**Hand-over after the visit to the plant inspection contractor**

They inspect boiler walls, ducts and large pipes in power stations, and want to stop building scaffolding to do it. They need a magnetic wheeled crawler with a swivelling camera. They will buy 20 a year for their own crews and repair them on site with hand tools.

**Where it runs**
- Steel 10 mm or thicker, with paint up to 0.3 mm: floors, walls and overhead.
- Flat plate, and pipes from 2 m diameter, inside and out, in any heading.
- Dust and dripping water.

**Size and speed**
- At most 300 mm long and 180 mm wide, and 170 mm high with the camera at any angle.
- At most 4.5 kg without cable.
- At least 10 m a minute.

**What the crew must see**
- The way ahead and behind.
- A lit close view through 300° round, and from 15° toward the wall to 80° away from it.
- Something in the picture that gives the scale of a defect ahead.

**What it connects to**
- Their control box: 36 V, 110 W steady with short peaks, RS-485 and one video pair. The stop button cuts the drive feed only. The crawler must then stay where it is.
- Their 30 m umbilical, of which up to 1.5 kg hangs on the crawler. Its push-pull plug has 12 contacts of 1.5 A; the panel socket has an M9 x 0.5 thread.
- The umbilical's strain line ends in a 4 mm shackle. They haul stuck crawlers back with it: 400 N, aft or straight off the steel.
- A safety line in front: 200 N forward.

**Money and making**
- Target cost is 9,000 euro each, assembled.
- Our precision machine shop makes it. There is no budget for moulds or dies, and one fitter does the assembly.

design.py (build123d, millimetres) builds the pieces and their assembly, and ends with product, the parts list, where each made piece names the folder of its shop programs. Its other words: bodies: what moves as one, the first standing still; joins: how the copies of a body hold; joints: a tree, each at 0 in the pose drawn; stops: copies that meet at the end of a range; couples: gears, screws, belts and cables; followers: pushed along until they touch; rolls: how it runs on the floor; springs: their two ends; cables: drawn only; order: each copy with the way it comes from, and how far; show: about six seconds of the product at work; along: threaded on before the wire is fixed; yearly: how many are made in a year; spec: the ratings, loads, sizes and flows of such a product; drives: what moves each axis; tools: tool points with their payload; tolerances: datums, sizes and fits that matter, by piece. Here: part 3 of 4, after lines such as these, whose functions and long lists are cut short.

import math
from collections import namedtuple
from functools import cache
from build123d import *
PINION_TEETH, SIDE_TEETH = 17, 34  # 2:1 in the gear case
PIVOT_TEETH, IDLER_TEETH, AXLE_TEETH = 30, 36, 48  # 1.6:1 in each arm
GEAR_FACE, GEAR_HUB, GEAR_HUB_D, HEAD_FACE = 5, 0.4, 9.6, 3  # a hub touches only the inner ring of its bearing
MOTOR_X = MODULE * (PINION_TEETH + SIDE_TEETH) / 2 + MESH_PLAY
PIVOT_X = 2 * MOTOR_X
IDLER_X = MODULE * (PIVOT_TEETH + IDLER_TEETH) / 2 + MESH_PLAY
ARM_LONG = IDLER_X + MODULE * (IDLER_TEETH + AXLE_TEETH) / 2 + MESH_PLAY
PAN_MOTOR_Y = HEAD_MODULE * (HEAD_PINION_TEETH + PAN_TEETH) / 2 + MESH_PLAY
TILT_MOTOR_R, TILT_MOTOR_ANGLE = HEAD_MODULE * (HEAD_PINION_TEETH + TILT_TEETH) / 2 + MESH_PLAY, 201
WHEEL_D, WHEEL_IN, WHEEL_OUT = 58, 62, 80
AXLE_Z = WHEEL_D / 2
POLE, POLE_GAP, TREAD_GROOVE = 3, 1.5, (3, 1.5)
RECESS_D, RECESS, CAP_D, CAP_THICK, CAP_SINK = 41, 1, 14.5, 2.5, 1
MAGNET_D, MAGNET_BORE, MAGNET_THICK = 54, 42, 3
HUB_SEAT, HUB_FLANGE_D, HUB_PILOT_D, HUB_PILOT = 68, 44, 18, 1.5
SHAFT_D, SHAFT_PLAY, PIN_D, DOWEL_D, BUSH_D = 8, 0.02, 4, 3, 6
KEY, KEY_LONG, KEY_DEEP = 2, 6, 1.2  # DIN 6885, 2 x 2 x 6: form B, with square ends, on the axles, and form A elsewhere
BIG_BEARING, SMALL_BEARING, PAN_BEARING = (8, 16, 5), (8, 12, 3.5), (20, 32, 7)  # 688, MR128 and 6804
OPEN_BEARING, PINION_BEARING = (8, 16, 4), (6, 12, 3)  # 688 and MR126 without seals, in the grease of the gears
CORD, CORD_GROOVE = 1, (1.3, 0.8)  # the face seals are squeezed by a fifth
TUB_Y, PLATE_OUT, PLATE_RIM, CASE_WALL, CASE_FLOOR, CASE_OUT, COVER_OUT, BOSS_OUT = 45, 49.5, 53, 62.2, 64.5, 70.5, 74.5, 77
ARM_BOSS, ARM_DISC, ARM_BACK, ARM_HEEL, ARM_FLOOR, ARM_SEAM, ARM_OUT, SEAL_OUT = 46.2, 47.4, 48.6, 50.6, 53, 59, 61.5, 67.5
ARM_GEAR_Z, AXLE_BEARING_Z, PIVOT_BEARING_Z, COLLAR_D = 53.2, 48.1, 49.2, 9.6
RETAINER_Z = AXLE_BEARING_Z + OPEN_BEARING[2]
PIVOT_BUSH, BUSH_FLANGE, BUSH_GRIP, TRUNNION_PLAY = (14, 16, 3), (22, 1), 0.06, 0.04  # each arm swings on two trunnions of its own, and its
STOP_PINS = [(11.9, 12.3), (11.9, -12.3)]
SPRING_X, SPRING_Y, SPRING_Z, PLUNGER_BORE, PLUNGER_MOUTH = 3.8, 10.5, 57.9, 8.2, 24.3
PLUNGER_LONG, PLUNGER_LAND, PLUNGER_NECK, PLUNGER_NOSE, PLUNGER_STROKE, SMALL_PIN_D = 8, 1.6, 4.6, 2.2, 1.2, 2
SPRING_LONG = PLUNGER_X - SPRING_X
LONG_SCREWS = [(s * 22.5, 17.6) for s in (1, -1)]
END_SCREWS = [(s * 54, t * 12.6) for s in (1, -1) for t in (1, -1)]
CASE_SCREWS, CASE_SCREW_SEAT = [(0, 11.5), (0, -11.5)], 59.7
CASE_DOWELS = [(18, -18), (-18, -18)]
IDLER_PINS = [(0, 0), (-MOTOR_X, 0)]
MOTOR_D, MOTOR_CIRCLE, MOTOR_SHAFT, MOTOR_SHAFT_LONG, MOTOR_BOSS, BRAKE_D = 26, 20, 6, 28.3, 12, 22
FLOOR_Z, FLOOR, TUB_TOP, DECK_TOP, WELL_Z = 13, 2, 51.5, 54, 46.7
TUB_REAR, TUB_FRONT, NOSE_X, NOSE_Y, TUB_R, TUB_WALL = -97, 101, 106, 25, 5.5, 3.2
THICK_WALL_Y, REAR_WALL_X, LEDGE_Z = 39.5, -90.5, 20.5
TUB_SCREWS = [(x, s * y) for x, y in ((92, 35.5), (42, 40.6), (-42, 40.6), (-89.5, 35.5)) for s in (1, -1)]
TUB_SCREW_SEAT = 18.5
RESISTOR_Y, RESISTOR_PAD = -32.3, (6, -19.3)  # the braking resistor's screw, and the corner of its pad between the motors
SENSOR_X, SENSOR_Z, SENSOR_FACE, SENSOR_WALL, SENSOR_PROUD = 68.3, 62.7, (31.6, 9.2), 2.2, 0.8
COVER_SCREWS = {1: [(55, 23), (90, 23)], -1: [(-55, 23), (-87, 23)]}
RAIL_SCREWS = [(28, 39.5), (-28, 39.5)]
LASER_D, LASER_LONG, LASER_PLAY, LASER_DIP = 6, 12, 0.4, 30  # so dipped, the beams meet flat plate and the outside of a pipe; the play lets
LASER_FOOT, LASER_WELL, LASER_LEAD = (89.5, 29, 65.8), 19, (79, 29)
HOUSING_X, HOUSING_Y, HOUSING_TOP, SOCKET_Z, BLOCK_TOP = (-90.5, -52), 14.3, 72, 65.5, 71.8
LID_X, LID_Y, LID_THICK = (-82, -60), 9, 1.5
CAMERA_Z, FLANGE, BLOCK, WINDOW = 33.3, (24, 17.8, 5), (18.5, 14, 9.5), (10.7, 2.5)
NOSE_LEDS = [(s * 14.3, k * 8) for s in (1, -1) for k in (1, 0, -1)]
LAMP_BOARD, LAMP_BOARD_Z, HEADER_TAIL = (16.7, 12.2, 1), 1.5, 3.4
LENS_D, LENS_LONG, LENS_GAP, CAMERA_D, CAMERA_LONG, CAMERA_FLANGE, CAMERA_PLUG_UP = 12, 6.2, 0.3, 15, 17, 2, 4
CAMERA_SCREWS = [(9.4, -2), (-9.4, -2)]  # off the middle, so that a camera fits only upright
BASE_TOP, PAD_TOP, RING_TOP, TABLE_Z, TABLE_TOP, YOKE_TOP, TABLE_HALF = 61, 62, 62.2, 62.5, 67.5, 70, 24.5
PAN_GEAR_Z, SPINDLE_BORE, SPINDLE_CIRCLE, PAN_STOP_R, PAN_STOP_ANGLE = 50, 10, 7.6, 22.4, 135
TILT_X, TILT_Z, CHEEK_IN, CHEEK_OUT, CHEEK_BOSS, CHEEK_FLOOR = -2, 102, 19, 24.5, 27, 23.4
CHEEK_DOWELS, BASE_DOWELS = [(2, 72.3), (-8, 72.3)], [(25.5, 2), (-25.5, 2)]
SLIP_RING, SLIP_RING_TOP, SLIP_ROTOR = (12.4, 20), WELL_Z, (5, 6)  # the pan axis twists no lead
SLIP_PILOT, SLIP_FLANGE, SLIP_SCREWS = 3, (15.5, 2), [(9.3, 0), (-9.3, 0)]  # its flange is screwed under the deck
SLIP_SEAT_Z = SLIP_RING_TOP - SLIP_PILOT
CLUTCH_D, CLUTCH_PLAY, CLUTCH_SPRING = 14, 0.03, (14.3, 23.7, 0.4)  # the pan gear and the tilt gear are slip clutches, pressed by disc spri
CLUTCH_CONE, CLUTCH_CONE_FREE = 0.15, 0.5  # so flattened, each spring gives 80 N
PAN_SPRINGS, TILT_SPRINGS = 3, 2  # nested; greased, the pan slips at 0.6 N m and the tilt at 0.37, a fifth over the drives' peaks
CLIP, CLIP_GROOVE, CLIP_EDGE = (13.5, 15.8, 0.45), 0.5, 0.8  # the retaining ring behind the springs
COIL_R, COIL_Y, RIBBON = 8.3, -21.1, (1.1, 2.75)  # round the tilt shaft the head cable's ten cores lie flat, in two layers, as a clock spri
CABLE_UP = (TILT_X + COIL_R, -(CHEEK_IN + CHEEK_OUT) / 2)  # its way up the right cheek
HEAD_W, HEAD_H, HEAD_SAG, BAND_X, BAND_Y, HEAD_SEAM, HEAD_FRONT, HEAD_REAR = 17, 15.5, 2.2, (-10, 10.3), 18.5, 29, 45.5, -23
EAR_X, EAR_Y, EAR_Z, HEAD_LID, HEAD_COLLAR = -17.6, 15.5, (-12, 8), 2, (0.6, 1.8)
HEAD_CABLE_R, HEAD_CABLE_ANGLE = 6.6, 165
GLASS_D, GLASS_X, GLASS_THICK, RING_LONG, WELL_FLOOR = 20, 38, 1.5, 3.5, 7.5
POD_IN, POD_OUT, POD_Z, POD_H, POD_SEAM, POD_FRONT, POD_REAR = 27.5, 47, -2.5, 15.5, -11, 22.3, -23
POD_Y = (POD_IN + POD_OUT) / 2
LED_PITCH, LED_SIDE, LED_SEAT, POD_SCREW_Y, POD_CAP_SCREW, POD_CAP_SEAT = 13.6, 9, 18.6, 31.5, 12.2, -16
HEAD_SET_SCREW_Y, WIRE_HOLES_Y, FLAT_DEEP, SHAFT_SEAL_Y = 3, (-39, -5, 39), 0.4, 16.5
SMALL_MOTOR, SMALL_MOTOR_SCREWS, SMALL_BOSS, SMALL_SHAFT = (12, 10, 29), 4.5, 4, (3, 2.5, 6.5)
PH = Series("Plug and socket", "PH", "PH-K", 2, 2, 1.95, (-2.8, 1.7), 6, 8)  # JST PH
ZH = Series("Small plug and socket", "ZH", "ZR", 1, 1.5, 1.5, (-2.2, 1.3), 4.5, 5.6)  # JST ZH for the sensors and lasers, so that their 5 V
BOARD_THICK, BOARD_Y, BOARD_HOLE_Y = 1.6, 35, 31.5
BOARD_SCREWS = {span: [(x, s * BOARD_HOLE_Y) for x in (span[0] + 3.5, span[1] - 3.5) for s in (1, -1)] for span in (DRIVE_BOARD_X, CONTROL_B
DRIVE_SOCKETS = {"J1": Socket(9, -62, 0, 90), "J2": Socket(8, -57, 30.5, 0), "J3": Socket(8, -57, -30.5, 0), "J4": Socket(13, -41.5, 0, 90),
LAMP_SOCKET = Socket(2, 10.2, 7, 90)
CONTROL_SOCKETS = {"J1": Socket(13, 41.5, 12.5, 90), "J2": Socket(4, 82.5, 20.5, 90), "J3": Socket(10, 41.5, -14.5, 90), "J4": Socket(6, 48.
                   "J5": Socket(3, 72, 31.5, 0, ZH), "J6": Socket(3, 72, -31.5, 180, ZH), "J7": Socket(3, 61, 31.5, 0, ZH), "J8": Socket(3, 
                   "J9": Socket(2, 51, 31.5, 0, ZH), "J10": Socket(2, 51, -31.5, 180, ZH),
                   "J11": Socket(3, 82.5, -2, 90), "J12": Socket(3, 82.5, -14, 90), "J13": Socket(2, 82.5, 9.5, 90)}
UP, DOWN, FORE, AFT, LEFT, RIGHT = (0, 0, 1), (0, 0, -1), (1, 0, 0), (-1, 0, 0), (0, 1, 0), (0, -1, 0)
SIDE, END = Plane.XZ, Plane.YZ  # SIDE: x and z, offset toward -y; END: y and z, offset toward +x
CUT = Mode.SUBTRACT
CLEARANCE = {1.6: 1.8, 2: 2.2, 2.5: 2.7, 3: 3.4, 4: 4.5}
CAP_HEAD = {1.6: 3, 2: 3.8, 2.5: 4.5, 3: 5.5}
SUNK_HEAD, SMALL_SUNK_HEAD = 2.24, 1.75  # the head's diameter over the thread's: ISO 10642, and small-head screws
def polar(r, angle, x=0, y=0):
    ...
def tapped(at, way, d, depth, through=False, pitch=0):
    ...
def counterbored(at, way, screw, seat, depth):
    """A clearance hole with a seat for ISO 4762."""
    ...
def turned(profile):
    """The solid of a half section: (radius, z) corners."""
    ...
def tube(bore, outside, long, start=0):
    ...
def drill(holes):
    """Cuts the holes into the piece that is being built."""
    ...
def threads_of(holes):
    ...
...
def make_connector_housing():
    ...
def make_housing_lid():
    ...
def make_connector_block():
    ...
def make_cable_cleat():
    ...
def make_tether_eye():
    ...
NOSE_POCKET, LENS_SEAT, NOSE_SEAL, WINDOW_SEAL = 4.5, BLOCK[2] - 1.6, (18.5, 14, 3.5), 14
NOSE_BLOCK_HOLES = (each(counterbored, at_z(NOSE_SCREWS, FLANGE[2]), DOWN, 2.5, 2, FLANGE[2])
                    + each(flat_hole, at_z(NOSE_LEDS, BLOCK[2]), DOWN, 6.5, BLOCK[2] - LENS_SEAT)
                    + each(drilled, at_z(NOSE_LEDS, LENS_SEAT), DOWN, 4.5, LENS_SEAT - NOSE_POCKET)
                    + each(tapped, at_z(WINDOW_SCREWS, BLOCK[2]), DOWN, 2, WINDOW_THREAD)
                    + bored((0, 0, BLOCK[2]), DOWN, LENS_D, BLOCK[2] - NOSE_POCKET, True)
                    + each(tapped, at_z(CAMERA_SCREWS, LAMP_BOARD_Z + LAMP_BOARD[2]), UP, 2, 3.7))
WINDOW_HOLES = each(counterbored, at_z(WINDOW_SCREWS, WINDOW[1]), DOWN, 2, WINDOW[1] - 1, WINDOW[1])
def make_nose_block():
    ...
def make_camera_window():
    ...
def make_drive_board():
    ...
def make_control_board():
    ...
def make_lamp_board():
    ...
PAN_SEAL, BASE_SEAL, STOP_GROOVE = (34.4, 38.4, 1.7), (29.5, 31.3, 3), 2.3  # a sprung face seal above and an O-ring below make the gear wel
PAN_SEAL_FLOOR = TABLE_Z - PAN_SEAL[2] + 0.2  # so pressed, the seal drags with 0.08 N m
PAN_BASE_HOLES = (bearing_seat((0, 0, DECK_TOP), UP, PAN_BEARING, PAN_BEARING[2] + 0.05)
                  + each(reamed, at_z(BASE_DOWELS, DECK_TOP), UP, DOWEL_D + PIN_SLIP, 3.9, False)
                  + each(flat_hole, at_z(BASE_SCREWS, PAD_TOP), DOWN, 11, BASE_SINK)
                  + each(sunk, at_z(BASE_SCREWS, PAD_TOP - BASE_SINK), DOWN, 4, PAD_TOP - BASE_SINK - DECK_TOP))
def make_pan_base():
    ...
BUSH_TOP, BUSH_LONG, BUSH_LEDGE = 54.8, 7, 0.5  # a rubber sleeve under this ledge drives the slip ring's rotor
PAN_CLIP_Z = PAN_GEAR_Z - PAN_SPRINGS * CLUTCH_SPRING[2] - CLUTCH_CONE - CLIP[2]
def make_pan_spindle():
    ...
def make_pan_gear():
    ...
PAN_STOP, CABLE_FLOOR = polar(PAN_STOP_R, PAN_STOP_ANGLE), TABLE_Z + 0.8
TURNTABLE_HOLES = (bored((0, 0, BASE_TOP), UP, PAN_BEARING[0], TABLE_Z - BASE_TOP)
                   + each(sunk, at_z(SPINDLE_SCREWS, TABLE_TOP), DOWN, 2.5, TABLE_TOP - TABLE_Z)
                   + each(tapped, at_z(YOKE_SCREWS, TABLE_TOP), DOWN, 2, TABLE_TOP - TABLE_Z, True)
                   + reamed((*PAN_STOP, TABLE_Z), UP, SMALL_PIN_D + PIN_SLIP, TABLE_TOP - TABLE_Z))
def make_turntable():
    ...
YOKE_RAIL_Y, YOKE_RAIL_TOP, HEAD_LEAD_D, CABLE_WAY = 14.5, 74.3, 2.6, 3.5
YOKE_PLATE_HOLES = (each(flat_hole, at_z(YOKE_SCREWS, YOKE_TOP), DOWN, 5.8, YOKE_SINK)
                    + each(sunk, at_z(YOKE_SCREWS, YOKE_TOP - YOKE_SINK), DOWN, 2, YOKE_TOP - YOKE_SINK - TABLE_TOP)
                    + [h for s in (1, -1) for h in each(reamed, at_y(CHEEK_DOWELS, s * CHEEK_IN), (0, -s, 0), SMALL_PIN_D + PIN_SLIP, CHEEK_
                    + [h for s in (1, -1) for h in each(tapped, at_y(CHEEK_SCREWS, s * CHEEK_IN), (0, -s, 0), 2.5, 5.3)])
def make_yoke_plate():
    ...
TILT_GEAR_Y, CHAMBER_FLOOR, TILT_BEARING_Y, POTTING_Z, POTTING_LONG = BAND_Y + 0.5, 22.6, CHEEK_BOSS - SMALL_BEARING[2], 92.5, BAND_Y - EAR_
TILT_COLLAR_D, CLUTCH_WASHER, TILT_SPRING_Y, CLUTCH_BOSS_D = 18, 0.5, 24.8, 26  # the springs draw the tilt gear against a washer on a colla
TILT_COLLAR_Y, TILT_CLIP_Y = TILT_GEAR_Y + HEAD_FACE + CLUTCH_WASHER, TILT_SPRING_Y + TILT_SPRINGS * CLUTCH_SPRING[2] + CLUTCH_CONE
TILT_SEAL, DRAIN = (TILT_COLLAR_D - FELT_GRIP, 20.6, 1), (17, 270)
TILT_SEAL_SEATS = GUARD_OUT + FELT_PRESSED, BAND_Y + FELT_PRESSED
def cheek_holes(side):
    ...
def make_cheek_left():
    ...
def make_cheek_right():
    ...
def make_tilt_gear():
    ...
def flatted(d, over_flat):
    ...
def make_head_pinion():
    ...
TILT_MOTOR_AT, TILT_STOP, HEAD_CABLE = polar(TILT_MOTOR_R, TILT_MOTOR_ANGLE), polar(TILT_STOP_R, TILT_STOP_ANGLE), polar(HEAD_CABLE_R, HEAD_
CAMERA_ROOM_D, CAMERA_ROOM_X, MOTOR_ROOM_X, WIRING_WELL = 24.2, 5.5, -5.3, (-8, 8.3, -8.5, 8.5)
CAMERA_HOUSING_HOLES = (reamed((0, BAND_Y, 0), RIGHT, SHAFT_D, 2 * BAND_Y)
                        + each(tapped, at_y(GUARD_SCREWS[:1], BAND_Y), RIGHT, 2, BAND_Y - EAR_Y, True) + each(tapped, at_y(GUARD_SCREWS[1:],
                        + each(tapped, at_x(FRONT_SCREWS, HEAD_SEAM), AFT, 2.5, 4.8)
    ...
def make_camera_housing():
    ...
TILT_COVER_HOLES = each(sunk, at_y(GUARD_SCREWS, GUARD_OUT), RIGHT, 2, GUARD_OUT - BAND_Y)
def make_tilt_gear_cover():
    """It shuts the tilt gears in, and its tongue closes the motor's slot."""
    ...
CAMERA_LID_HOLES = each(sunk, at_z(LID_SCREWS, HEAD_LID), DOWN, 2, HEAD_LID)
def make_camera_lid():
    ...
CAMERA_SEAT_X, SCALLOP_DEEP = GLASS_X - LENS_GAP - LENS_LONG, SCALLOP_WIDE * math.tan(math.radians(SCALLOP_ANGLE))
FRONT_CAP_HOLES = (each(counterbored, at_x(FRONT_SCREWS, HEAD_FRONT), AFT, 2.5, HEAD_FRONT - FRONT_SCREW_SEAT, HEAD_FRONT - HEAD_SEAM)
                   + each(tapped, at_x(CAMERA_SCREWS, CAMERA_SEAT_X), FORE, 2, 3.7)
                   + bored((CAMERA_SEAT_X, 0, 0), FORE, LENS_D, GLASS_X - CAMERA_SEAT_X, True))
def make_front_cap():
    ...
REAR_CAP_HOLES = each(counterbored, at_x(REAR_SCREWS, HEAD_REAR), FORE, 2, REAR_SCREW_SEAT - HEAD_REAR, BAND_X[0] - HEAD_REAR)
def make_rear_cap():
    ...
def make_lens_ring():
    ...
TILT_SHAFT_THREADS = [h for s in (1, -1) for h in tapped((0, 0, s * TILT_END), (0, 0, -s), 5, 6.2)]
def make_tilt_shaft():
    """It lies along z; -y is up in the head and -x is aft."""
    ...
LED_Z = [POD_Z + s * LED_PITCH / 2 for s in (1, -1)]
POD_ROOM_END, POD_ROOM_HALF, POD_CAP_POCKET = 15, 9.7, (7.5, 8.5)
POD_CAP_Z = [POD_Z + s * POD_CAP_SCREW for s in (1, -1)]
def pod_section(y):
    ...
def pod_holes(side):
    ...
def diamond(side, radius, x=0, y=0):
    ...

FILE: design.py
def lamp_pod(side):
    with BuildPart() as pod:
        pad(pod_section(POD_Y), POD_SEAM, POD_FRONT, END)
        with BuildSketch(SIDE):
            with BuildLine():
                brow = ThreePointArc((POD_FRONT - 3, POD_Z + POD_H + 0.5), (POD_FRONT, POD_Z), (POD_FRONT - 3, POD_Z - POD_H - 0.5))
                Polyline(brow @ 1, (POD_SEAM, (brow @ 1).Y), (POD_SEAM, (brow @ 0).Y), brow @ 0)
            make_face()
        extrude(amount=2 * POD_OUT, both=True, mode=Mode.INTERSECT)
        pad(rect(POD_SCREW_Y + 3, POD_OUT - 2.2, POD_Z - POD_ROOM_HALF, POD_Z + POD_ROOM_HALF, 3.2), POD_SEAM, POD_ROOM_END, END, CUT)
        for z in LED_Z:
            pad(diamond(LED_SIDE, 0.8, POD_Y, z), LED_SEAT, POD_FRONT, END, CUT)
        for y, inward in ((POD_IN, 1), (POD_OUT, -1)):
            pad(disc(SHAFT_D + 2 * CORD_GROOVE[1]), -y, -y - inward * CORD_GROOVE[0], SIDE, CUT)  # for O-rings behind the shim and the end screw
        if side < 0:
            mirror(about=Plane.XZ, mode=Mode.REPLACE)
        drill(pod_holes(side))
    return pod.part


def make_lamp_pod_left():
    return lamp_pod(1)


def make_lamp_pod_right():
    return lamp_pod(-1)


POD_CAP_HOLES = each(counterbored, [(POD_REAR, 0, z) for z in POD_CAP_Z], FORE, 2, POD_CAP_SEAT - POD_REAR, POD_SEAM - POD_REAR)


def make_pod_cap():
    top, bottom = POD_Z + POD_H + 1, POD_Z - POD_H - 1
    with BuildPart() as cap:
        pad(pod_section(0), POD_REAR, POD_SEAM, END)
        pad(outline([(POD_SEAM, top), (POD_REAR + 1, top), (POD_REAR, top - 6, 10), (POD_REAR + 5, bottom), (POD_SEAM, bottom)]), -POD_Y, POD_Y, SIDE, Mode.INTERSECT)
        pad(Pos(0, POD_Z) * centred(*POD_CAP_POCKET, 3.2), POD_SEAM - 7, POD_SEAM, END, CUT)
        drill(POD_CAP_HOLES)
    return cap.part


# ================================================================ bought parts
def ring(bore, outside, long, start=0):
    return turned(tube(bore, outside, long, start))


def hex_socket(across, top, deep):
    pad(outline([polar(across / math.sqrt(3), 60 * k) for k in range(6)]), top - deep, top, mode=CUT)


SOCKET_ACROSS = {1.6: 1.5, 2: 1.5, 2.5: 2, 3: 2.5, 4: 3}


@cache
def make_screw(standard, d, long):
    r, lead = d / 2, 0.11 * d
    tip = [(r, lead - long), (r - lead, -long), (0, -long)]
    with BuildPart() as screw:
        if standard == "ISO4762":
            head = CAP_HEAD[d] / 2
            add(turned([(0, d), (head - 0.1 * d, d), (head, 0.9 * d), (head, 0), (r, 0), *tip]))
            hex_socket(SOCKET_ACROSS[d], d, 0.55 * d)
        elif standard == "ISO10642":
            add(turned([(0, 0), (SUNK_HEAD * r, 0), (r, r - SUNK_HEAD * r), *tip]))
            hex_socket(0.62 * d, 0, 0.44 * d)
        elif standard == "small head":
            add(turned([(0, 0), (SMALL_SUNK_HEAD * r, 0), (r, r - SMALL_SUNK_HEAD * r), *tip]))
            hex_socket(0.62 * d, 0, 0.44 * d)
        elif standard == "ISO4026":
            add(turned([(0, 0), (r, 0), *tip]))
            hex_socket(d / 2, 0, 0.39 * long)
        else:  # ultra-low head
            add(turned([(0, 1.5), (4.2, 1.5), (4.5, 1.2), (4.5, 0), (r, 0), *tip]))
            hex_socket(3, 1.5, 2)
    return screw.part


@cache
def make_dowel(d, long):
    r, lead = d / 2, d / 10
    return turned([(0, 0), (r - lead, 0), (r, lead), (r, long - lead), (r - lead, long), (0, long)])


@cache
def make_bearing_ring(size, inner):
    bore, outside, wide = size
    race = bore + 0.32 * (outside - bore)
    return ring(bore, race, wide) if inner else ring(race + 0.1, outside, wide)


@cache
def make_o_ring(bore, cord):
    with BuildPart() as o_ring:
        Torus((bore + cord) / 2, cord / 2)
    return o_ring.part


def make_face_seal(groove):
    """An O-ring as it lies in a groove along the edge of a sketch."""
    path = groove.wire()
    with BuildPart() as seal:
        with BuildSketch(Plane(path @ 0, z_dir=path % 0)):
            Circle(CORD / 2)
        sweep(path=path)
    return seal.part


def make_flanged_bush():
    """Its flange lies on z = 0; its bore is drawn as it is once pressed in."""
    (bore, outside, long), (flange, thick) = PIVOT_BUSH, BUSH_FLANGE
    end, r = thick - long, (outside + BUSH_GRIP) / 2
    return turned([(bore / 2, thick), (flange / 2, thick), (flange / 2, 0), (r, 0), (r, end + 0.3), (r - 0.3, end), (bore / 2, end)])


def make_lip_seal(bore, outside, wide):
    lip, rim = bore / 2, outside / 2
    return turned([(rim, 0), (rim, wide), (lip + 0.6, wide), (lip, wide - 0.6), (lip, wide - 1), (lip + 0.8, wide - 1.6), (rim - 0.8, wide - 1.6), (rim - 0.8, 0)])


def make_v_ring():
    """Its lip runs on the plane z = 0."""
    return turned([(2.9, -3), (4.2, -3), (5, -1.5), (4.9, -1.3), (3.9, -1.3), (4.9, -0.2), (4.7, 0.1), (2.9, -1.1)])


def make_grommet(hole, *leads):
    """Its collar lies on z = 0 and its barb under the deck; it is pierced for leads (diameter, x, y)."""
    r, neck = hole / 2 + 0.15, TUB_TOP - DECK_TOP
    with BuildPart() as grommet:
        add(turned([(0, neck - 0.8), (r - 0.3, neck - 0.8), (r + 0.5, neck), (r, neck), (r, 0), (r + 1, 0), (r + 1, 1.2), (0, 1.2)]))
        pad(discs(*leads), neck - 0.8, 1.2, mode=CUT)
    return grommet.part


def make_potting():
    with BuildPart() as plug:
        pad(disc(CABLE_WAY) - slot(*[(0, s * (RIBBON[1] - RIBBON[0]) / 2) for s in (1, -1)], RIBBON[0]), 0, POTTING_LONG)
    return plug.part


def make_pan_seal():
    """Its heel lies inside; the spring between its lips is left out."""
    heel, lip, high = PAN_SEAL[0] / 2, PAN_SEAL[1] / 2, PAN_SEAL[2]
    lower = [(heel, 0.25), (heel + 0.7, 0.25), (lip - 0.4, 0), (lip - 0.2, 0), (lip, 0.35), (heel + 0.7, 0.6)]
    return turned(lower + [(r, high - z) for r, z in reversed(lower)])


def make_clutch_spring():
    """Drawn free: its rim reaches into the face that it presses, z = 0."""
    (bore, outside, thick), rim = CLUTCH_SPRING, CLUTCH_CONE - CLUTCH_CONE_FREE
    return turned([(outside / 2, rim), (outside / 2, rim + thick), (bore / 2, CLUTCH_CONE + thick), (bore / 2, CLUTCH_CONE)])


def make_retaining_ring():
    with BuildPart() as clip:
        pad(disc(CLIP[1]) - disc(CLIP[0]) - rect(0, CLIP[1], -1, 1), 0, CLIP[2])
    return clip.part


def make_key():
    with BuildPart() as key:
        pad(key_outline(0), KEY_FLOOR, KEY_FLOOR + KEY, END)
    return key.part


def make_axle_key():
    with BuildPart() as key:
        pad(centred(KEY / 2, KEY_LONG / 2), KEY_FLOOR, KEY_FLOOR + KEY, END)
    return key.part


DRIVE_MOTOR_THREADS = each(tapped, [(x - MOTOR_X, y, 0) for x, y in MOTOR_SCREWS], DOWN, 2.5, 4.5, True)

def make_drive_motor():
    """Planetary head, motor, brake and encoder in a row, behind the mounting face."""
    r = MOTOR_D / 2
    with BuildPart() as motor:
        add(turned([(MOTOR_SHAFT / 2 + 0.02, -3), (MOTOR_SHAFT / 2 + 0.02, 1.5), (MOTOR_BOSS / 2 - 0.02, 1.5), (MOTOR_BOSS / 2 - 0.02, 0), (r, 0), (r, -30.5), (r - 0.5, -31), (r - 0.2, -31.5), (r - 0.2, -73),
                    (BRAKE_D / 2, -73), (BRAKE_D / 2, -86), (10, -86), (10, -89), (9.5, -89.5), (0, -89.5), (0, -3)]))
        drill(DRIVE_MOTOR_THREADS)
    return motor.part


def make_drive_motor_shaft():
    with BuildPart() as shaft:
        add(bevelled(disc(MOTOR_SHAFT - SHAFT_PLAY), -2.9, MOTOR_SHAFT_LONG, 0.3))
        pad(key_outline(MOTOR_KEY_Z), MOTOR_SHAFT / 2 - KEY_DEEP, MOTOR_SHAFT, END, CUT)
    return shaft.part


SMALL_MOTOR_THREADS = each(tapped, [(0, s * SMALL_MOTOR_SCREWS, 0) for s in (1, -1)], DOWN, 1.6, 2, True)


def make_head_motor():
    """The two screws lie along y."""
    wide, thick, long = SMALL_MOTOR
    with BuildPart() as motor:
        pad(centred(thick / 2, wide / 2), -9, 0)
        pad(disc(wide) & centred(thick / 2, wide), -21, -9)
        pad(disc(5), -23, -21)
        pad(centred(thick / 2, wide / 2), -24, -23)  # encoder board
        pad(disc(7.6), -long, -24)
        pad(rect(thick / 2, thick / 2 + 3, -3, 3), -24, -16)  # its socket and the plug in it
        pad(disc(SMALL_BOSS), 0, 0.8)
        pad(disc(SMALL_SHAFT[0] + 0.04), -2, 0.8, mode=CUT)
        drill(SMALL_MOTOR_THREADS)
    return motor.part


def make_head_motor_shaft():
    d, over_flat, long = SMALL_SHAFT
    with BuildPart() as shaft:
        pad(disc(d - 0.03), -1.9, 1)
        pad(flatted(d - 0.03, over_flat - 0.03), 1, long)
    return shaft.part


def make_camera():
    """It looks along +z; its flange seats on z = 0."""
    lens, r, back = LENS_D / 2 - 0.02, CAMERA_D / 2, 4 - CAMERA_LONG
    with BuildPart() as camera:
        add(turned([(0, LENS_LONG - 0.6), (2.5, LENS_LONG - 1), (4.5, LENS_LONG), (lens - 0.5, LENS_LONG), (lens, LENS_LONG - 0.5), (lens, 0), (r, 0), (r, back + 0.5), (r - 0.5, back), (0, back)]))
        pad(slot(*CAMERA_SCREWS, 4.4), -CAMERA_FLANGE, 0)
        pad(discs(*[(CLEARANCE[2], x, y) for x, y in CAMERA_SCREWS]), -CAMERA_FLANGE, 0, mode=CUT)
        pad(Pos(0, CAMERA_PLUG_UP) * centred(3.2, 1.7), -CAMERA_LONG, back)  # its socket and the plug in it
    return camera.part


def make_slip_ring_stator():
    (d, long), rotor = SLIP_RING, SLIP_ROTOR[0] / 2 + 0.02
    with BuildPart() as stator:
        add(turned([(0, -long), (d / 2 - 1, -long), (d / 2, 1.5 - long), (d / 2, 0), (rotor, 0), (rotor, -2), (0, -2)]))
        pad(disc(SLIP_FLANGE[0]) + slot(*SLIP_SCREWS, 4.8) - discs(*[(CLEARANCE[2], x, y) for x, y in SLIP_SCREWS]), -SLIP_PILOT - SLIP_FLANGE[1], -SLIP_PILOT)
    return stator.part


def make_slip_ring_rotor():
    d, long = SLIP_ROTOR
    return turned([(0, -1.9), (d / 2, -1.9), (d / 2, long - 0.5), (d / 2 - 0.5, long), (0, long)])


LAMP_PLUG, LAMP_PLUG_Z = (4, 10.5, 5.7), 4.7


def make_lamp_plug():
    with BuildPart() as pair:
        Box(*LAMP_PLUG)  # both halves
    return pair.part


RESISTOR_TAB, RESISTOR_LEGS, RESISTOR_LEG_TOP = 1.3, [(s * 2.54, 14.3) for s in (1, -1)], 7  # TO-220


def make_braking_resistor():
    """Its tab lies on z = 0, with the hole at the origin; its legs are bent up."""
    with BuildPart() as resistor:
        pad(rect(-5.05, 5.05, -2.8, 12.4) - disc(3.6), 0, RESISTOR_TAB)
        pad(rect(-5.05, 5.05, 3.6, 12.4), RESISTOR_TAB, 4.5)
        for x, y in RESISTOR_LEGS:
            pad(rect(x - 0.4, x + 0.4, 12.4, y), 2.4, 2.9)
            pad(Pos(x, y) * centred(0.4, 0.25), 2.4, RESISTOR_LEG_TOP)
    return resistor.part


def make_sensor():
    """It looks along +z; its body seats on z = 0."""
    w, h, top = SENSOR_FACE[0] / 2, SENSOR_FACE[1] / 2, SENSOR_WALL + SENSOR_PROUD
    with BuildPart() as sensor:
        pad(centred(14.75, 6), -7, 0)
        pad(centred(w, h, 1.1), 0, top)
        pad(rect(3.3, 4.7, -h, h), SENSOR_WALL, top, mode=CUT)  # parts the two hoods
        pad(rect(1.4 - w, 2, 1.3 - h, h - 1.3), top - 0.8, top, mode=CUT)
        pad(rect(5.6, w - 1.4, 0.9 - h, h - 0.9), top - 1.5, top, mode=CUT)
        add(Pos(10, 0, top - 1.5) * dome(3, 1.7))
    return sensor.part


def dome(radius, high):
    with BuildPart() as cap:
        with BuildSketch(Plane.XZ):
            with BuildLine():
                RadiusArc((0, high), (radius, 0), (radius ** 2 + high ** 2) / (2 * high))
                Polyline((radius, 0), (0, 0), (0, high))
            make_face()
        revolve(axis=Axis.Z)
    return cap.part


def make_laser():
    """It shines along +z; its foot seats on z = 0."""
    r, long = LASER_D / 2, LASER_LONG
    return turned([(0, 0), (r, 0), (r, long - EDGE), (r - EDGE, long), (1.5, long), (1.5, long - 1), (0, long - 1)])


def make_power_led():
    with BuildPart() as led:
        pad(diamond(LED_SIDE - 0.4, 0.8) & centred(4.4, 4.4), 0, 1.2)
        add(Pos(0, 0, 1.2) * dome(3.6, 2.7))
    return led.part


def make_led_lens():
    with BuildPart() as lens:
        pad(disc(6.4), 0, 0.8)
        add(Pos(0, 0, 0.8) * dome(2.6, 2.4))
    return lens.part


def make_glass():
    with BuildPart() as glass:
        pad(disc(GLASS_D - 0.2), 0, GLASS_THICK)
    return glass.part


def make_umbilical_socket():
    """Its collar seats on z = 0; a boot covers its solder cups."""
    r = SOCKET_THREAD / 2
    return turned([(0, -SOCKET_TAIL), (3.5, -SOCKET_TAIL), (3.5, -6.5), (r, -6.5), (r, 0), (5.2, 0), (5.2, 12), (4.4, 13), (3.5, 13), (3.5, 5), (0, 5)])


@cache
def make_board_socket(pins, series):
    half, (y0, y1), wall = series.pitch * (pins - 1) / 2 + series.end, series.sides, 0.6  # a header and the plug in it are one piece
    with BuildPart() as socket:
        pad(rect(-half, half, y0, y1), 0, series.body)
        pad(rect(wall - half, half - wall, y0 + wall, y1 - wall), series.body, series.high)
    return socket.part


def socket_name(socket):
    return f"{socket.series.piece} {socket.pins} way"


# ================================================================ places
def facing(at, z_dir, x_dir=None):
    return Plane(at, x_dir=x_dir, z_dir=z_dir).location


def on(frames, places):
    """Every place, a Location or a point, in every frame."""
    return [frame * (place if isinstance(place, Location) else Pos(*place)) for frame in frames for place in places]


def mouths(holes, kind=None, d=None):
    """Where the screws of these holes sit."""
    return [facing(h.at, -Vector(h.way)) for h in holes if (h.kind == "drill" and h.mouth if kind is None else h.kind == kind) and d in (None, h.d)]


def level(*heights):
    return [(0, 0, z) for z in heights]


def socket_place(socket, z):
    return Pos(socket.x, socket.y, z) * Rot(0, 0, socket.angle)


FLIP, WORLD = Rot(180, 0, 0), [Location()]
DRIVES = [Rot(0, 0, turn) * facing((0, 0, AXLE_Z), RIGHT, FORE) for turn in (0, 180)]  # right, left
ARMS = on(DRIVES, [Rot(0, 0, turn) * Pos(PIVOT_X, 0) for turn in (0, 180)])
AXLES = on(ARMS, [(ARM_LONG, 0)])
MOTORS = on(DRIVES, [(MOTOR_X, 0, TUB_Y)])
SPRING_SEATS = on(ARMS, [facing((SPRING_X - PIVOT_X, s * SPRING_Y, SPRING_Z), FORE) for s in (1, -1)])
CORNERS, SIDES = ("right front", "right rear", "left rear", "left front"), ("right", "left")
NOSE, TAIL = facing((NOSE_X, 0, CAMERA_Z), FORE, LEFT), facing((TUB_REAR, 0, CAMERA_Z), AFT, RIGHT)
WINDOWS = [NOSE * Pos(0, 0, BLOCK[2]), TAIL]
SENSORS = [facing((x, s * (TUB_Y - SENSOR_WALL), SENSOR_Z), (0, s, 0), (-s, 0, 0)) for s in (1, -1) for x in (SENSOR_X, -SENSOR_X)]
CLEAT_SEAT = facing((0, -HOUSING_Y, 0), RIGHT, FORE)
HEAD = Pos(TILT_X, 0, TILT_Z)
ALONG, ACROSS = HEAD * facing((0, 0, 0), FORE, LEFT), HEAD * facing((0, 0, 0), LEFT, FORE)
CAMERAS = [NOSE * Pos(0, 0, LAMP_BOARD_Z), TAIL * Pos(0, 0, TUB_REAR - REAR_WALL_X), ALONG * Pos(0, 0, CAMERA_SEAT_X)]
CAMERA_EARS = [Pos(x, y, -CAMERA_FLANGE) * FLIP for x, y in CAMERA_SCREWS]
POD_CAPS = on([HEAD], [(0, POD_Y), (0, -POD_Y)])
PAN_MOTOR, TILT_MOTOR = Pos(0, PAN_MOTOR_Y, WELL_Z), ACROSS * Pos(TILT_MOTOR_AT[0], -TILT_MOTOR_AT[1], EAR_Y)
HEAD_SHAFTS = [PAN_MOTOR * Rot(0, 0, -90), TILT_MOTOR * Rot(0, 0, -TILT_MOTOR_ANGLE)]
CLUTCHES = [(Pos(0, 0, PAN_GEAR_Z) * FLIP, PAN_SPRINGS), (ACROSS * Pos(0, 0, TILT_SPRING_Y), TILT_SPRINGS)]
BEND = 3  # a lead bends at three diameters' radius
COIL_BEND = BEND * RIBBON[0]
COIL_END_R, COIL_END = math.sqrt(HEAD_CABLE_R ** 2 - COIL_BEND ** 2), 360 + HEAD_CABLE_ANGLE - math.degrees(math.asin(COIL_BEND / HEAD_CABLE_R))  # where the clock spring turns into the camera
IDLERS = on(DRIVES, [Pos(0, 0, SIDE_GEAR_Z) * Rot(0, 0, 180 / SIDE_TEETH)]) + on(DRIVES, [(-MOTOR_X, 0, SIDE_GEAR_Z)]) + on(ARMS, [Pos(IDLER_X, 0, ARM_GEAR_Z - 0.1) * Rot(0, 0, 180 / IDLER_TEETH)])
SEALED_BEARINGS, OPEN_BEARINGS, PINION_BEARINGS = on(AXLES, level(ARM_SEAM)) + on(ARMS, level(CASE_OUT)), on(AXLES, level(AXLE_BEARING_Z)), on(DRIVES, [(MOTOR_X, 0, CASE_OUT)])
RETAINERS, OPPOSITE = on(AXLES, level(RETAINER_Z)), [Rot(0, 0, turn) for turn in (0, 180)]
PIVOT_BEARINGS, TILT_BEARINGS = on(ARMS, level(PIVOT_BEARING_Z)), on([ACROSS], level(TILT_BEARING_Y, -CHEEK_BOSS))
BOARD_TOP, HEAD_PINION_Z = LEDGE_Z + BOARD_THICK, PAN_GEAR_Z - WELL_Z
SOCKETS = ([(s, "Drive board", socket_place(s, BOARD_TOP)) for s in DRIVE_SOCKETS.values()] + [(s, "Control board", socket_place(s, BOARD_TOP)) for s in CONTROL_SOCKETS.values()]
           + [(LAMP_SOCKET, "Lamp board", NOSE * socket_place(LAMP_SOCKET, LAMP_BOARD_Z) * FLIP)])
UMBILICAL_LEADS, SENSOR_LEAD, LASER_LEAD_D = [(3, -1.2, 1.8), (3, -1.2, -1.8), (2.6, 2.4, 0)], (1.4, 0, 0), 1.4
CAP, SUNK, GRUB = "ISO4762", "ISO10642", "ISO4026"


def copies_at(places, piece):
    return [place * piece for place in places]


def sockets(pins, series=PH):
    return copies_at([place for s, _, place in SOCKETS if (s.pins, s.series) == (pins, series)], make_board_socket(pins, series))


if __name__ == "__main__":
    assembly = Compound(children=[
        make_tub(),  # Tub-1
        make_deck(),  # Deck-1
        Pos(0, 0, TUB_TOP - CORD_GROOVE[1] / 2) * make_face_seal(deck_seal_path()),  # Deck seal-1
        make_front_cover_left(),  # Front cover left-1
        make_front_cover_right(),  # Front cover right-1
        make_rear_cover_left(),  # Rear cover left-1
        make_rear_cover_right(),  # Rear cover right-1
        *copies_at(OPPOSITE, make_side_rail()),  # Side rail
        make_nose_cover(),  # Nose cover-1
        make_hook(),  # Hook-1
        make_hook_plate(),  # Hook plate-1
        make_connector_housing(),  # Connector housing-1
        Pos(0, 0, HOUSING_TOP - LID_THICK) * make_housing_lid(),  # Housing lid-1
        make_connector_block(),  # Connector block-1
        facing((TUB_REAR, 0, SOCKET_Z), AFT) * make_umbilical_socket(),  # Umbilical socket-1
        Pos(UMBILICAL_HOLE_X, 0, DECK_TOP) * make_grommet(UMBILICAL_HOLE, *UMBILICAL_LEADS),  # Deck grommet-1
        *copies_at(on(WORLD, at_z(SENSOR_LEADS, DECK_TOP)), make_grommet(SENSOR_LEAD_HOLE, SENSOR_LEAD)),  # Sensor lead grommet
        CLEAT_SEAT * make_cable_cleat(),  # Cable cleat-1
        make_tether_eye(),  # Tether eye-1
        *copies_at(SENSORS, make_sensor()),  # Distance sensor
        *copies_at([facing((LASER_FOOT[0], s * LASER_FOOT[1], LASER_FOOT[2]), LASER_WAY) for s in (1, -1)], make_laser()),  # Laser
        *copies_at(on(WORLD, at_z(pairs([LASER_LEAD]), TUB_TOP)), ring(LASER_LEAD_D, CLEARANCE[3] + 0.5, DECK_TOP - TUB_TOP)),  # Laser lead grommet
        NOSE * make_nose_block(),  # Nose block-1
        NOSE * Pos(0, 0, CORD_GROOVE[1] / 2) * make_face_seal(centred(*NOSE_SEAL)),  # Nose seal-1
        *copies_at(WINDOWS, make_camera_window()),  # Camera window
        *copies_at(on(WINDOWS, level(CORD_GROOVE[1] / 2)), make_o_ring(WINDOW_SEAL, CORD)),  # Window seal
        *copies_at(on([NOSE], at_z(NOSE_LEDS, LENS_SEAT)), make_led_lens()),  # Lamp lens
        *copies_at(CAMERAS, make_camera()),  # Camera
        Pos(0, 0, LEDGE_Z) * make_drive_board(),  # Drive board-1
        Pos(0, 0, LEDGE_Z) * make_control_board(),  # Control board-1
        NOSE * Pos(0, 0, LAMP_BOARD_Z) * make_lamp_board(),  # Lamp board-1
        Pos(0, RESISTOR_Y, LEDGE_Z) * make_braking_resistor(),  # Braking resistor-1
        *sockets(2),  # Plug and socket 2 way
        *sockets(3),  # Plug and socket 3 way
        *sockets(4),  # Plug and socket 4 way
        *sockets(6),  # Plug and socket 6 way
        *sockets(8),  # Plug and socket 8 way
        *sockets(9),  # Plug and socket 9 way
        *sockets(10),  # Plug and socket 10 way
        *sockets(13),  # Plug and socket 13 way
        *sockets(2, ZH),  # Small plug and socket 2 way
        *sockets(3, ZH),  # Small plug and socket 3 way

        *copies_at(DRIVES, make_side_plate()),  # Side plate
        *copies_at(DRIVES, make_gear_case()),  # Gear case
        *copies_at(DRIVES, make_case_cover()),  # Case cover
        *copies_at(MOTORS, make_drive_motor()),  # Drive motor
        *copies_at(on(MOTORS, [Rot(0, 0, 180)]), make_drive_motor_shaft()),  # Drive motor shaft
        *copies_at(on(DRIVES, [(x, 0, TUB_Y - MOTOR_SEAL_SEAT[1] / 2) for x in (MOTOR_X, -MOTOR_X)]), make_o_ring(MOTOR_SEAL_SEAT[0] - 3, 1.5)),  # Motor seal
        *copies_at(on(DRIVES, [(MOTOR_X, 0, PLATE_OUT - 2.4)]), make_lip_seal(MOTOR_SHAFT - SHAFT_PLAY, MOTOR_BOSS, 2)),  # Hull shaft seal
        *copies_at(on(DRIVES, [(MOTOR_X, 0, CASE_WALL)]), make_v_ring()),  # Motor shaft seal
        *copies_at(on(DRIVES, [Pos(MOTOR_X, 0, SIDE_GEAR_Z) * Rot(0, 0, 180)]), make_motor_pinion()),  # Motor pinion
        *copies_at(IDLERS[:2], make_centre_gear()),  # Centre gear
        *copies_at(IDLERS[2:4], make_transfer_pinion()),  # Transfer pinion
        *copies_at(IDLERS[4:], make_arm_idler()),  # Arm idler
        *copies_at(on(IDLERS, level(GEAR_HUB)), make_idler_bush()),  # Idler bush
        *copies_at(on(DRIVES, [(*IDLER_PINS[0], CASE_WALL + 0.1)]) + on(DRIVES, [(*IDLER_PINS[1], CASE_WALL + 0.1)]) + on(ARMS, [(IDLER_X, 0, ARM_FLOOR - ARM_PIN_DEEP)]),
                   make_dowel(PIN_D, IDLER_PIN_LONG)),  # Idler pin
        *copies_at(on(DRIVES, at_z(CASE_DOWELS, PLATE_RIM - 6)), make_dowel(DOWEL_D, 10)),  # Case dowel
        *copies_at(ARMS, make_pivot_shaft()),  # Pivot shaft
        *copies_at(on(ARMS, level(SIDE_GEAR_Z)), make_side_gear()),  # Side gear
        *copies_at(on(ARMS, level(ARM_GEAR_Z)), make_pivot_gear()),  # Pivot gear
        *copies_at(on(ARMS, level(ARM_SEAM)), make_gear_spacer()),  # Gear spacer
        *copies_at(on(on(ARMS, level(*PIVOT_KEYS)), OPPOSITE) + on(MOTORS, [Rot(0, 0, 180) * Pos((MOTOR_SHAFT - SHAFT_D) / 2, 0, MOTOR_KEY_Z)]), make_key()),  # Key
        *copies_at(on(on(AXLES, level(*AXLE_KEYS)), OPPOSITE), make_axle_key()),  # Axle key
        *copies_at(ARMS, make_arm()),  # Arm
        *copies_at(ARMS, make_arm_cover()),  # Arm cover
        *copies_at(on(ARMS, [(0, 0, PLATE_OUT), Pos(0, 0, CASE_WALL) * FLIP]), make_flanged_bush()),  # Arm bush
        *copies_at(on(ARMS, level((ARM_OUT - BUSH_RECESS + CASE_WALL) / 2)), make_o_ring(BUSH_FLANGE[0], 1.5)),  # Arm seal
        *copies_at(on(ARMS, at_z(STOP_PINS, ARM_OUT - 16)), make_dowel(DOWEL_D, 16)),  # Arm pin
        *copies_at(SPRING_SEATS, make_spring()),  # Suspension spring
        *copies_at(on(SPRING_SEATS, level(SPRING_LONG)), make_plunger()),  # Plunger
        *copies_at(on(ARMS, at_z(pairs([(PLUNGER_PIN[0] - PIVOT_X, PLUNGER_PIN[1])]), PLUNGER_PIN_Z)), make_dowel(SMALL_PIN_D, 8)),  # Plunger pin
        *copies_at(AXLES, make_axle()),  # Axle
        *copies_at(on(AXLES, level(ARM_GEAR_Z)), make_axle_gear()),  # Axle gear
        *copies_at(on(AXLES, level(HUB_SEAT - SLEEVE_LONG)), make_seal_sleeve()),  # Seal sleeve
        *copies_at(on(AXLES, level(SEAL_OUT - 3.1)), make_lip_seal(10, SEAL_D, 3)),  # Axle seal
        *copies_at(RETAINERS, make_bearing_retainer()),  # Bearing retainer
        *copies_at(SEALED_BEARINGS, make_bearing_ring(BIG_BEARING, False)),  # Bearing 688 outer ring
        *copies_at(SEALED_BEARINGS, make_bearing_ring(BIG_BEARING, True)),  # Bearing 688 inner ring
        *copies_at(OPEN_BEARINGS, make_bearing_ring(OPEN_BEARING, False)),  # Bearing 688 open outer ring
        *copies_at(OPEN_BEARINGS, make_bearing_ring(OPEN_BEARING, True)),  # Bearing 688 open inner ring
        *copies_at(PINION_BEARINGS, make_bearing_ring(PINION_BEARING, False)),  # Bearing MR126 outer ring
        *copies_at(PINION_BEARINGS, make_bearing_ring(PINION_BEARING, True)),  # Bearing MR126 inner ring
        *copies_at(PIVOT_BEARINGS + TILT_BEARINGS, make_bearing_ring(SMALL_BEARING, False)),  # Bearing MR128 outer ring
        *copies_at(PIVOT_BEARINGS + TILT_BEARINGS, make_bearing_ring(SMALL_BEARING, True)),  # Bearing MR128 inner ring
        *copies_at(on(AXLES, level(WHEEL_IN)), make_wheel_hub()),  # Wheel hub
        *copies_at(on(AXLES, level(WHEEL_IN)), make_inner_pole()),  # Inner pole
        *copies_at(on(AXLES, level(WHEEL_MID)), make_middle_pole()),  # Middle pole
        *copies_at(on(AXLES, level(WHEEL_OUT - POLE)), make_outer_pole()),  # Outer pole
        *copies_at(on(AXLES, level(WHEEL_IN + POLE, WHEEL_OUT - POLE - MAGNET_THICK)), ring(MAGNET_BORE, MAGNET_D, MAGNET_THICK)),  # Wheel magnet
        *copies_at(on(AXLES, level(*[WHEEL_MID + s * (RIM + POLE_GAP / 2) for s in (-1, 1)])), make_o_ring(MAGNET_D, POLE_GAP)),  # Magnet band
        *copies_at(on(AXLES, level(WHEEL_OUT - CAP_THICK)), make_hub_cap()),  # Hub cap

        make_pan_base(),  # Pan base-1
        *copies_at(on(WORLD, at_z(BASE_DOWELS, TUB_TOP)), make_dowel(DOWEL_D, 6)),  # Pan base dowel
        Pos(0, 0, DECK_TOP) * make_bearing_ring(PAN_BEARING, False),  # Pan bearing outer ring-1
        Pos(0, 0, DECK_TOP) * make_bearing_ring(PAN_BEARING, True),  # Pan bearing inner ring-1
        Pos(0, 0, PAN_SEAL_FLOOR) * make_pan_seal(),  # Pan seal-1
        Pos(0, 0, DECK_TOP + CORD_GROOVE[1] / 2) * make_face_seal(centred(*BASE_SEAL)),  # Pan base seal-1
        make_pan_spindle(),  # Pan spindle-1
        Pos(0, 0, PAN_GEAR_Z) * make_pan_gear(),  # Pan gear-1
        *copies_at([seat * Pos(0, 0, k * CLUTCH_SPRING[2]) for seat, count in CLUTCHES for k in range(count)], make_clutch_spring()),  # Clutch disc spring
        *copies_at([Pos(0, 0, PAN_CLIP_Z), ACROSS * Pos(0, 0, TILT_CLIP_Y)], make_retaining_ring()),  # Clutch retaining ring
        ring(SLIP_ROTOR[0] - 0.3, SPINDLE_BORE + 0.2, BUSH_LONG, BUSH_TOP - BUSH_LONG),  # Spindle cable bush-1
        Pos(0, 0, SLIP_RING_TOP) * make_slip_ring_stator(),  # Slip ring stator-1
        Pos(0, 0, SLIP_RING_TOP) * make_slip_ring_rotor(),  # Slip ring rotor-1
        make_turntable(),  # Turntable-1
        Pos(*PAN_STOP, TABLE_TOP - 8.1) * make_dowel(SMALL_PIN_D, 8),  # Pan stop pin-1
        make_yoke_plate(),  # Yoke plate-1
        make_cheek_left(),  # Cheek left-1
        make_cheek_right(),  # Cheek right-1
        *copies_at([facing(at, (0, -s, 0)) for s in (1, -1) for at in at_y(CHEEK_DOWELS, s * (CHEEK_IN + 2.5))], make_dowel(SMALL_PIN_D, 6)),  # Cheek dowel
        Pos(*CABLE_UP, POTTING_Z - 20) * ring(HEAD_LEAD_D, CABLE_WAY + 0.1, 20),  # Cheek cable sleeve-1
        *copies_at([Pos(*CABLE_UP, POTTING_Z), ACROSS * Pos(HEAD_CABLE[0], -HEAD_CABLE[1], -BAND_Y) * Rot(0, 0, -COIL_END)], make_potting()),  # Lead potting
        ACROSS * Pos(0, 0, TILT_GEAR_Y) * Rot(0, 0, -TILT_MOTOR_ANGLE) * make_tilt_gear(),  # Tilt gear-1
        ACROSS * Pos(0, 0, TILT_COLLAR_Y - CLUTCH_WASHER) * ring(CLUTCH_D + 0.1, TILT_COLLAR_D, CLUTCH_WASHER),  # Clutch washer-1
        HEAD * make_tilt_gear_cover(),  # Tilt gear cover-1
        *copies_at(on([ACROSS], level(TILT_SEAL_SEATS[0] - TILT_SEAL[2], -TILT_SEAL_SEATS[1])), ring(*TILT_SEAL)),  # Tilt seal
        *copies_at([PAN_MOTOR * Rot(0, 0, 90), TILT_MOTOR * Rot(0, 0, 180)], make_head_motor()),  # Head motor
        *copies_at(HEAD_SHAFTS, make_head_motor_shaft()),  # Head motor shaft
        *copies_at(on(HEAD_SHAFTS, level(HEAD_PINION_Z)), make_head_pinion()),  # Head pinion
        ACROSS * make_tilt_shaft(),  # Tilt shaft-1
        *copies_at(on([ACROSS], level(SHAFT_SEAL_Y, -SHAFT_SEAL_Y)), make_o_ring(SHAFT_D - 2 * CORD, CORD)),  # Camera shaft seal
        *copies_at(on([ACROSS], level(*[s * y for s in (1, -1) for y in (POD_IN + CORD_GROOVE[0] / 2, POD_OUT - CORD_GROOVE[0] / 2)])), make_o_ring(SHAFT_D, CORD)),  # Pod shaft seal
        *copies_at(on([ACROSS], level(CHEEK_BOSS, -POD_IN)), ring(SHAFT_D, 10, POD_IN - CHEEK_BOSS)),  # Tilt shim
        ACROSS * Pos(TILT_STOP[0], -TILT_STOP[1], -EAR_Y - 6) * make_dowel(SMALL_PIN_D, 6),  # Tilt stop pin-1

        HEAD * make_camera_housing(),  # Camera housing-1
        HEAD * Pos(MOTOR_ROOM_X - LAMP_PLUG[0] / 2, 0, LAMP_PLUG_Z) * make_lamp_plug(),  # Lamp plug-1
        HEAD * Pos(0, 0, HEAD_H) * make_camera_lid(),  # Camera lid-1
        HEAD * make_front_cap(),  # Front cap-1
        HEAD * make_rear_cap(),  # Rear cap-1
        ALONG * Pos(0, 0, GLASS_X) * make_glass(),  # Camera glass-1
        ALONG * Pos(0, 0, GLASS_X + GLASS_THICK) * make_lens_ring(),  # Lens ring-1
        HEAD * make_lamp_pod_left(),  # Lamp pod left-1
        HEAD * make_lamp_pod_right(),  # Lamp pod right-1
        *copies_at(POD_CAPS, make_pod_cap()),  # Pod cap
        *copies_at(on([ALONG], [(s * POD_Y, z, LED_SEAT) for s in (1, -1) for z in LED_Z]), make_power_led()),  # Power LED

        *copies_at([facing(at, DOWN) for at in at_z(TUB_SCREWS, TUB_SCREW_SEAT)], make_screw(CAP, 3, 40)),  # Tub screw
        *copies_at([facing(at, DOWN) for at in at_z(pairs(COVER_SCREWS[1] + COVER_SCREWS[-1]), TUB_TOP)], make_screw(SUNK, 2.5, 8)),  # Cover screw
        *copies_at([facing(at, DOWN) for at in at_z(pairs(RAIL_SCREWS), TUB_TOP)], make_screw(SUNK, 2.5, 6)),  # Rail screw
        *copies_at(mouths(HOOK_PLATE_HOLES), make_screw(SUNK, 3, 20)),  # Hook screw
        *copies_at(mouths(HOUSING_HOLES), make_screw(SUNK, 3, 25)),  # Housing screw
        *copies_at(mouths(BLOCK_HOLES), make_screw(SUNK, 2, 20)),  # Block screw
        *copies_at(on([CLEAT_SEAT], mouths(CLEAT_HOLES)), make_screw(SUNK, 2, 6)),  # Cleat screw
        *copies_at(mouths(EYE_HOLES, "drill", CLEARANCE[2.5]), make_screw(SUNK, 2.5, 6)),  # Eye screw
        *copies_at(on([NOSE], mouths(NOSE_BLOCK_HOLES, "drill", CLEARANCE[2.5])), make_screw(CAP, 2.5, 8)),  # Nose screw
        *copies_at(on(WINDOWS, mouths(WINDOW_HOLES, "drill")), make_screw(CAP, 2, 3)),  # Window screw
        *copies_at(on(WORLD, at_z(sum(BOARD_SCREWS.values(), []), BOARD_TOP)), make_screw(CAP, 2.5, 8)),  # Board screw
        Pos(0, RESISTOR_Y, LEDGE_Z + RESISTOR_TAB) * make_screw(CAP, 3, 5),  # Resistor screw-1
        *copies_at(on(CAMERAS[:1], CAMERA_EARS), make_screw(CAP, 2, 6)),  # Lamp board screw
        *copies_at(on(CAMERAS[1:], CAMERA_EARS), make_screw(CAP, 2, 5)),  # Camera screw
        *copies_at(on(DRIVES, mouths(SIDE_PLATE_HOLES)), make_screw(SUNK, 2.5, 8)),  # Motor screw, thread lock
        *copies_at(on(DRIVES, at_z(CASE_SCREWS, CASE_SCREW_SEAT)), make_screw(CAP, 3, 20)),  # Case screw
        *copies_at(on(DRIVES, at_z(LONG_SCREWS, COVER_OUT)), make_screw(SUNK, 3, 35)),  # Case through screw
        *copies_at(on(DRIVES, at_z(END_SCREWS, COVER_OUT)), make_screw(SUNK, 3, 10)),  # Case cover screw
        *copies_at(on(ARMS, mouths(ARM_COVER_HOLES)), make_screw(SUNK, 2.5, 6)),  # Arm screw, thread lock
        *copies_at(on(RETAINERS, mouths(RETAINER_HOLES)), make_screw("small head", 2, 4)),  # Retainer screw, thread lock
        *copies_at(on(ARMS, mouths(GREASE_HOLES, "tap")), make_screw(SUNK, 2, 4)),  # Grease plug
        *copies_at(on(AXLES, level(WHEEL_OUT - CAP_SINK)), make_screw(SUNK, 4, 8)),  # Wheel screw, thread lock
        *copies_at(mouths(PAN_BASE_HOLES), make_screw(SUNK, 4, 14)),  # Pan base screw
        *copies_at([facing(at, DOWN) for at in at_z(SLIP_SCREWS, SLIP_SEAT_Z - SLIP_FLANGE[1])], make_screw(CAP, 2, 5)),  # Slip ring screw, nylon patch
        *copies_at(mouths(DECK_HOLES, "drill", CLEARANCE[1.6]) + on([HEAD], mouths(CAMERA_HOUSING_HOLES, "drill", CLEARANCE[1.6])), make_screw(CAP, 1.6, 3)),  # Head motor screw, thread lock
        *copies_at(mouths(TURNTABLE_HOLES), make_screw(SUNK, 2.5, 10)),  # Spindle screw
        *copies_at(mouths(YOKE_PLATE_HOLES), make_screw(SUNK, 2, 6)),  # Yoke screw
        *copies_at(mouths(cheek_holes(1) + cheek_holes(-1)), make_screw(SUNK, 2.5, 10)),  # Cheek screw
        *copies_at(on([HEAD], mouths(FRONT_CAP_HOLES, "drill")), make_screw(CAP, 2.5, 16)),  # Front cap screw
        *copies_at(on([HEAD], mouths(REAR_CAP_HOLES, "drill")), make_screw(CAP, 2, 14)),  # Rear cap screw
        *copies_at(on([HEAD * Pos(0, 0, HEAD_H)], mouths(CAMERA_LID_HOLES)), make_screw(SUNK, 2, 6)),  # Lid screw
        *copies_at(on([HEAD], mouths(TILT_COVER_HOLES)), make_screw(SUNK, 2, 8)),  # Gear cover screw
        *copies_at(on(POD_CAPS, mouths(POD_CAP_HOLES, "drill")), make_screw(CAP, 2, 10)),  # Pod cap screw
        HEAD * Pos(0, HEAD_SET_SCREW_Y, SHAFT_D / 2 - FLAT_DEEP + 4) * make_screw(GRUB, 3, 4),  # Camera set screw-1
        *copies_at(on([HEAD], [facing((FLAT_DEEP - SHAFT_D / 2 - 6, s * POD_SCREW_Y, 0), AFT) for s in (1, -1)]), make_screw(GRUB, 3, 6)),  # Pod set screw
        *copies_at(on([ACROSS], mouths(TILT_SHAFT_THREADS[:2], "tap")), make_screw("low head", 5, 5)),  # Tilt end screw
    ])


# ================================================================ product
def copies(name, count, index=0, first=1):
    """The names of the index-th run of count copies."""
    return [f"{name}-{first + index * count + k}" for k in range(count)]


def one(name, index=0):
    return f"{name}-{index + 1}"


def spot(place, x=0, y=0, z=0):
    return [round(v, 3) for v in (place * Pos(x, y, z)).position]


def back(way):
    return tuple(-v for v in way)


def put(names, way=None, travel=30, **words):
    return {"put": [names] if isinstance(names, str) else names, **({"from": list(way), "travel": travel} if way else {}), **words}


def group(name, *steps):
    return {"group": name, "steps": list(steps)}


def moves(*legs):
    return [[v * far for v in way] for way, far in legs]


def key_pair(keys, way):
    return [put(keys[0], way, 10), put(keys[1], back(way), 10)]


def rings(size, index):
    return [one(f"Bearing {size} outer ring", index), one(f"Bearing {size} inner ring", index)]


def made(material, finish, *names):
    return {name: {"folder": name.lower().replace(" ", "_"), "material": material, "finish": finish} for name in names}


def bought(standard, *names, **words):
    stainless = {"material": "stainless steel", "finish": "stainless steel"} if standard.startswith((CAP, SUNK, GRUB)) else {}
    return {name: {"bought": standard, **stainless, **words} for name in names}


def dowel(d, long, *names):
    return bought(f"hardened dowel pin {d} m6 x {long}, steel, ISO 8734", *names, material="bearing steel 100Cr6", finish="steel", grams=round(0.00617 * d * d * long, 2))


def male(d, pitch, start, end):
    return [{"male": True, "d": d, "pitch": pitch, "from": [0, 0, start], "to": [0, 0, end]}]


ALUMINIUM, BLUE_GREY, TAN = "aluminium 6061-T6", "#9aa0b9 anodised aluminium", "#a39f96 anodised aluminium"
DRIVE_MOTOR = "planetary gear motor 26 mm, 36 V, 42 W, 64:1, 210 rpm, 1.45 N m, with encoder, suppression capacitors and power-off brake 0.02 N m"
HEAD_MOTOR = "micro metal gear motor 12 x 10 mm, 12 V, 30 rpm, 0.12 N m, with encoder, suppression capacitor and 6-way socket"
SLIP_RING_NAME = "capsule slip ring 12.4 x 20 with two-hole flange, 12 circuits of 2 A, gold contacts"
PIECES = {
    **made(ALUMINIUM, BLUE_GREY, "Tub", "Front cover left", "Front cover right", "Rear cover left", "Rear cover right", "Side rail", "Nose cover", "Hook",
           "Connector block", "Nose block", "Side plate", "Gear case", "Case cover", "Arm", "Arm cover", "Wheel hub", "Hub cap",
           "Yoke plate", "Cheek left", "Cheek right", "Camera housing", "Camera lid", "Tilt gear cover", "Lamp pod left", "Lamp pod right", "Tether eye"),
    **made(ALUMINIUM, TAN, "Deck", "Hook plate", "Connector housing", "Pan base", "Turntable", "Front cap", "Rear cap", "Pod cap"),
    **made(ALUMINIUM, "#1f6fb8 anodised aluminium", "Lens ring"),
    **made("aluminium 5052-H32", BLUE_GREY, "Housing lid", "Cable cleat", "Bearing retainer"),
    **made("PC", "#8e8f96 clear plastic", "Camera window"),
    **made("mild steel S235", "#a39f96 nickel", "Inner pole", "Middle pole", "Outer pole"),
    **made("case-hardening steel 16MnCr5", "steel", "Motor pinion", "Transfer pinion", "Centre gear", "Side gear", "Pivot gear", "Arm idler", "Axle gear"),
    **made("stainless steel 303", "stainless steel", "Axle", "Pivot shaft", "Seal sleeve", "Gear spacer", "Pan spindle", "Tilt shaft"),
    **made("phosphor bronze", "bronze", "Idler bush", "Plunger"),
    **made("brass C360", "brass", "Pan gear", "Tilt gear", "Head pinion"),
    **made("spring steel", "zinc steel", "Suspension spring"),
    **made("FR4", "green plastic", "Drive board", "Control board", "Lamp board"),
    **bought(DRIVE_MOTOR, "Drive motor", material="steel", finish="steel", grams=235, threads=threads_of(DRIVE_MOTOR_THREADS)),
    **bought(DRIVE_MOTOR, "Drive motor shaft", material="steel", finish="steel", grams=6),
    **bought(HEAD_MOTOR, "Head motor", material="steel", finish="steel", grams=10, threads=threads_of(SMALL_MOTOR_THREADS)),
    **bought(HEAD_MOTOR, "Head motor shaft", material="steel", finish="steel", grams=0.5),
    **bought("colour camera module 680 x 480, 12 V, 0.6 W, composite video, fixed focus, view 72 x 57 degrees, with two-hole flange and 3-way socket", "Camera", material="aluminium", finish="black paint", grams=8),
    **bought(SLIP_RING_NAME, "Slip ring stator", material="ABS", finish="black plastic", grams=4),
    **bought(SLIP_RING_NAME, "Slip ring rotor", material="ABS", finish="black plastic", grams=1),
    **bought("wire-to-wire plug and receptacle, 2 way, 1.25 mm pitch, 1 A", "Lamp plug", material="PA6", finish="white plastic", grams=0.15),
    **bought("thick-film power resistor 33 ohm, TO-220 with insulated tab, rated 50 W on a heat sink", "Braking resistor", material="copper", finish="black plastic", grams=2),
    **bought("infrared distance sensor 4 to 30 cm, 5 V, 12 mA, analogue", "Distance sensor", material="ABS", finish="black plastic", grams=3.5),
    **bought("laser module 650 nm, 1 mW, 5 V, 30 mA, 6 x 12, with sealed lens", "Laser", material="brass", finish="brass", grams=2),
    **bought("power LED white, 3 V, 350 mA, 1 W, on insulated metal base 8.6 x 8.6 with cut corners", "Power LED", material="aluminium", finish="#b9bccb plastic", grams=0.6),
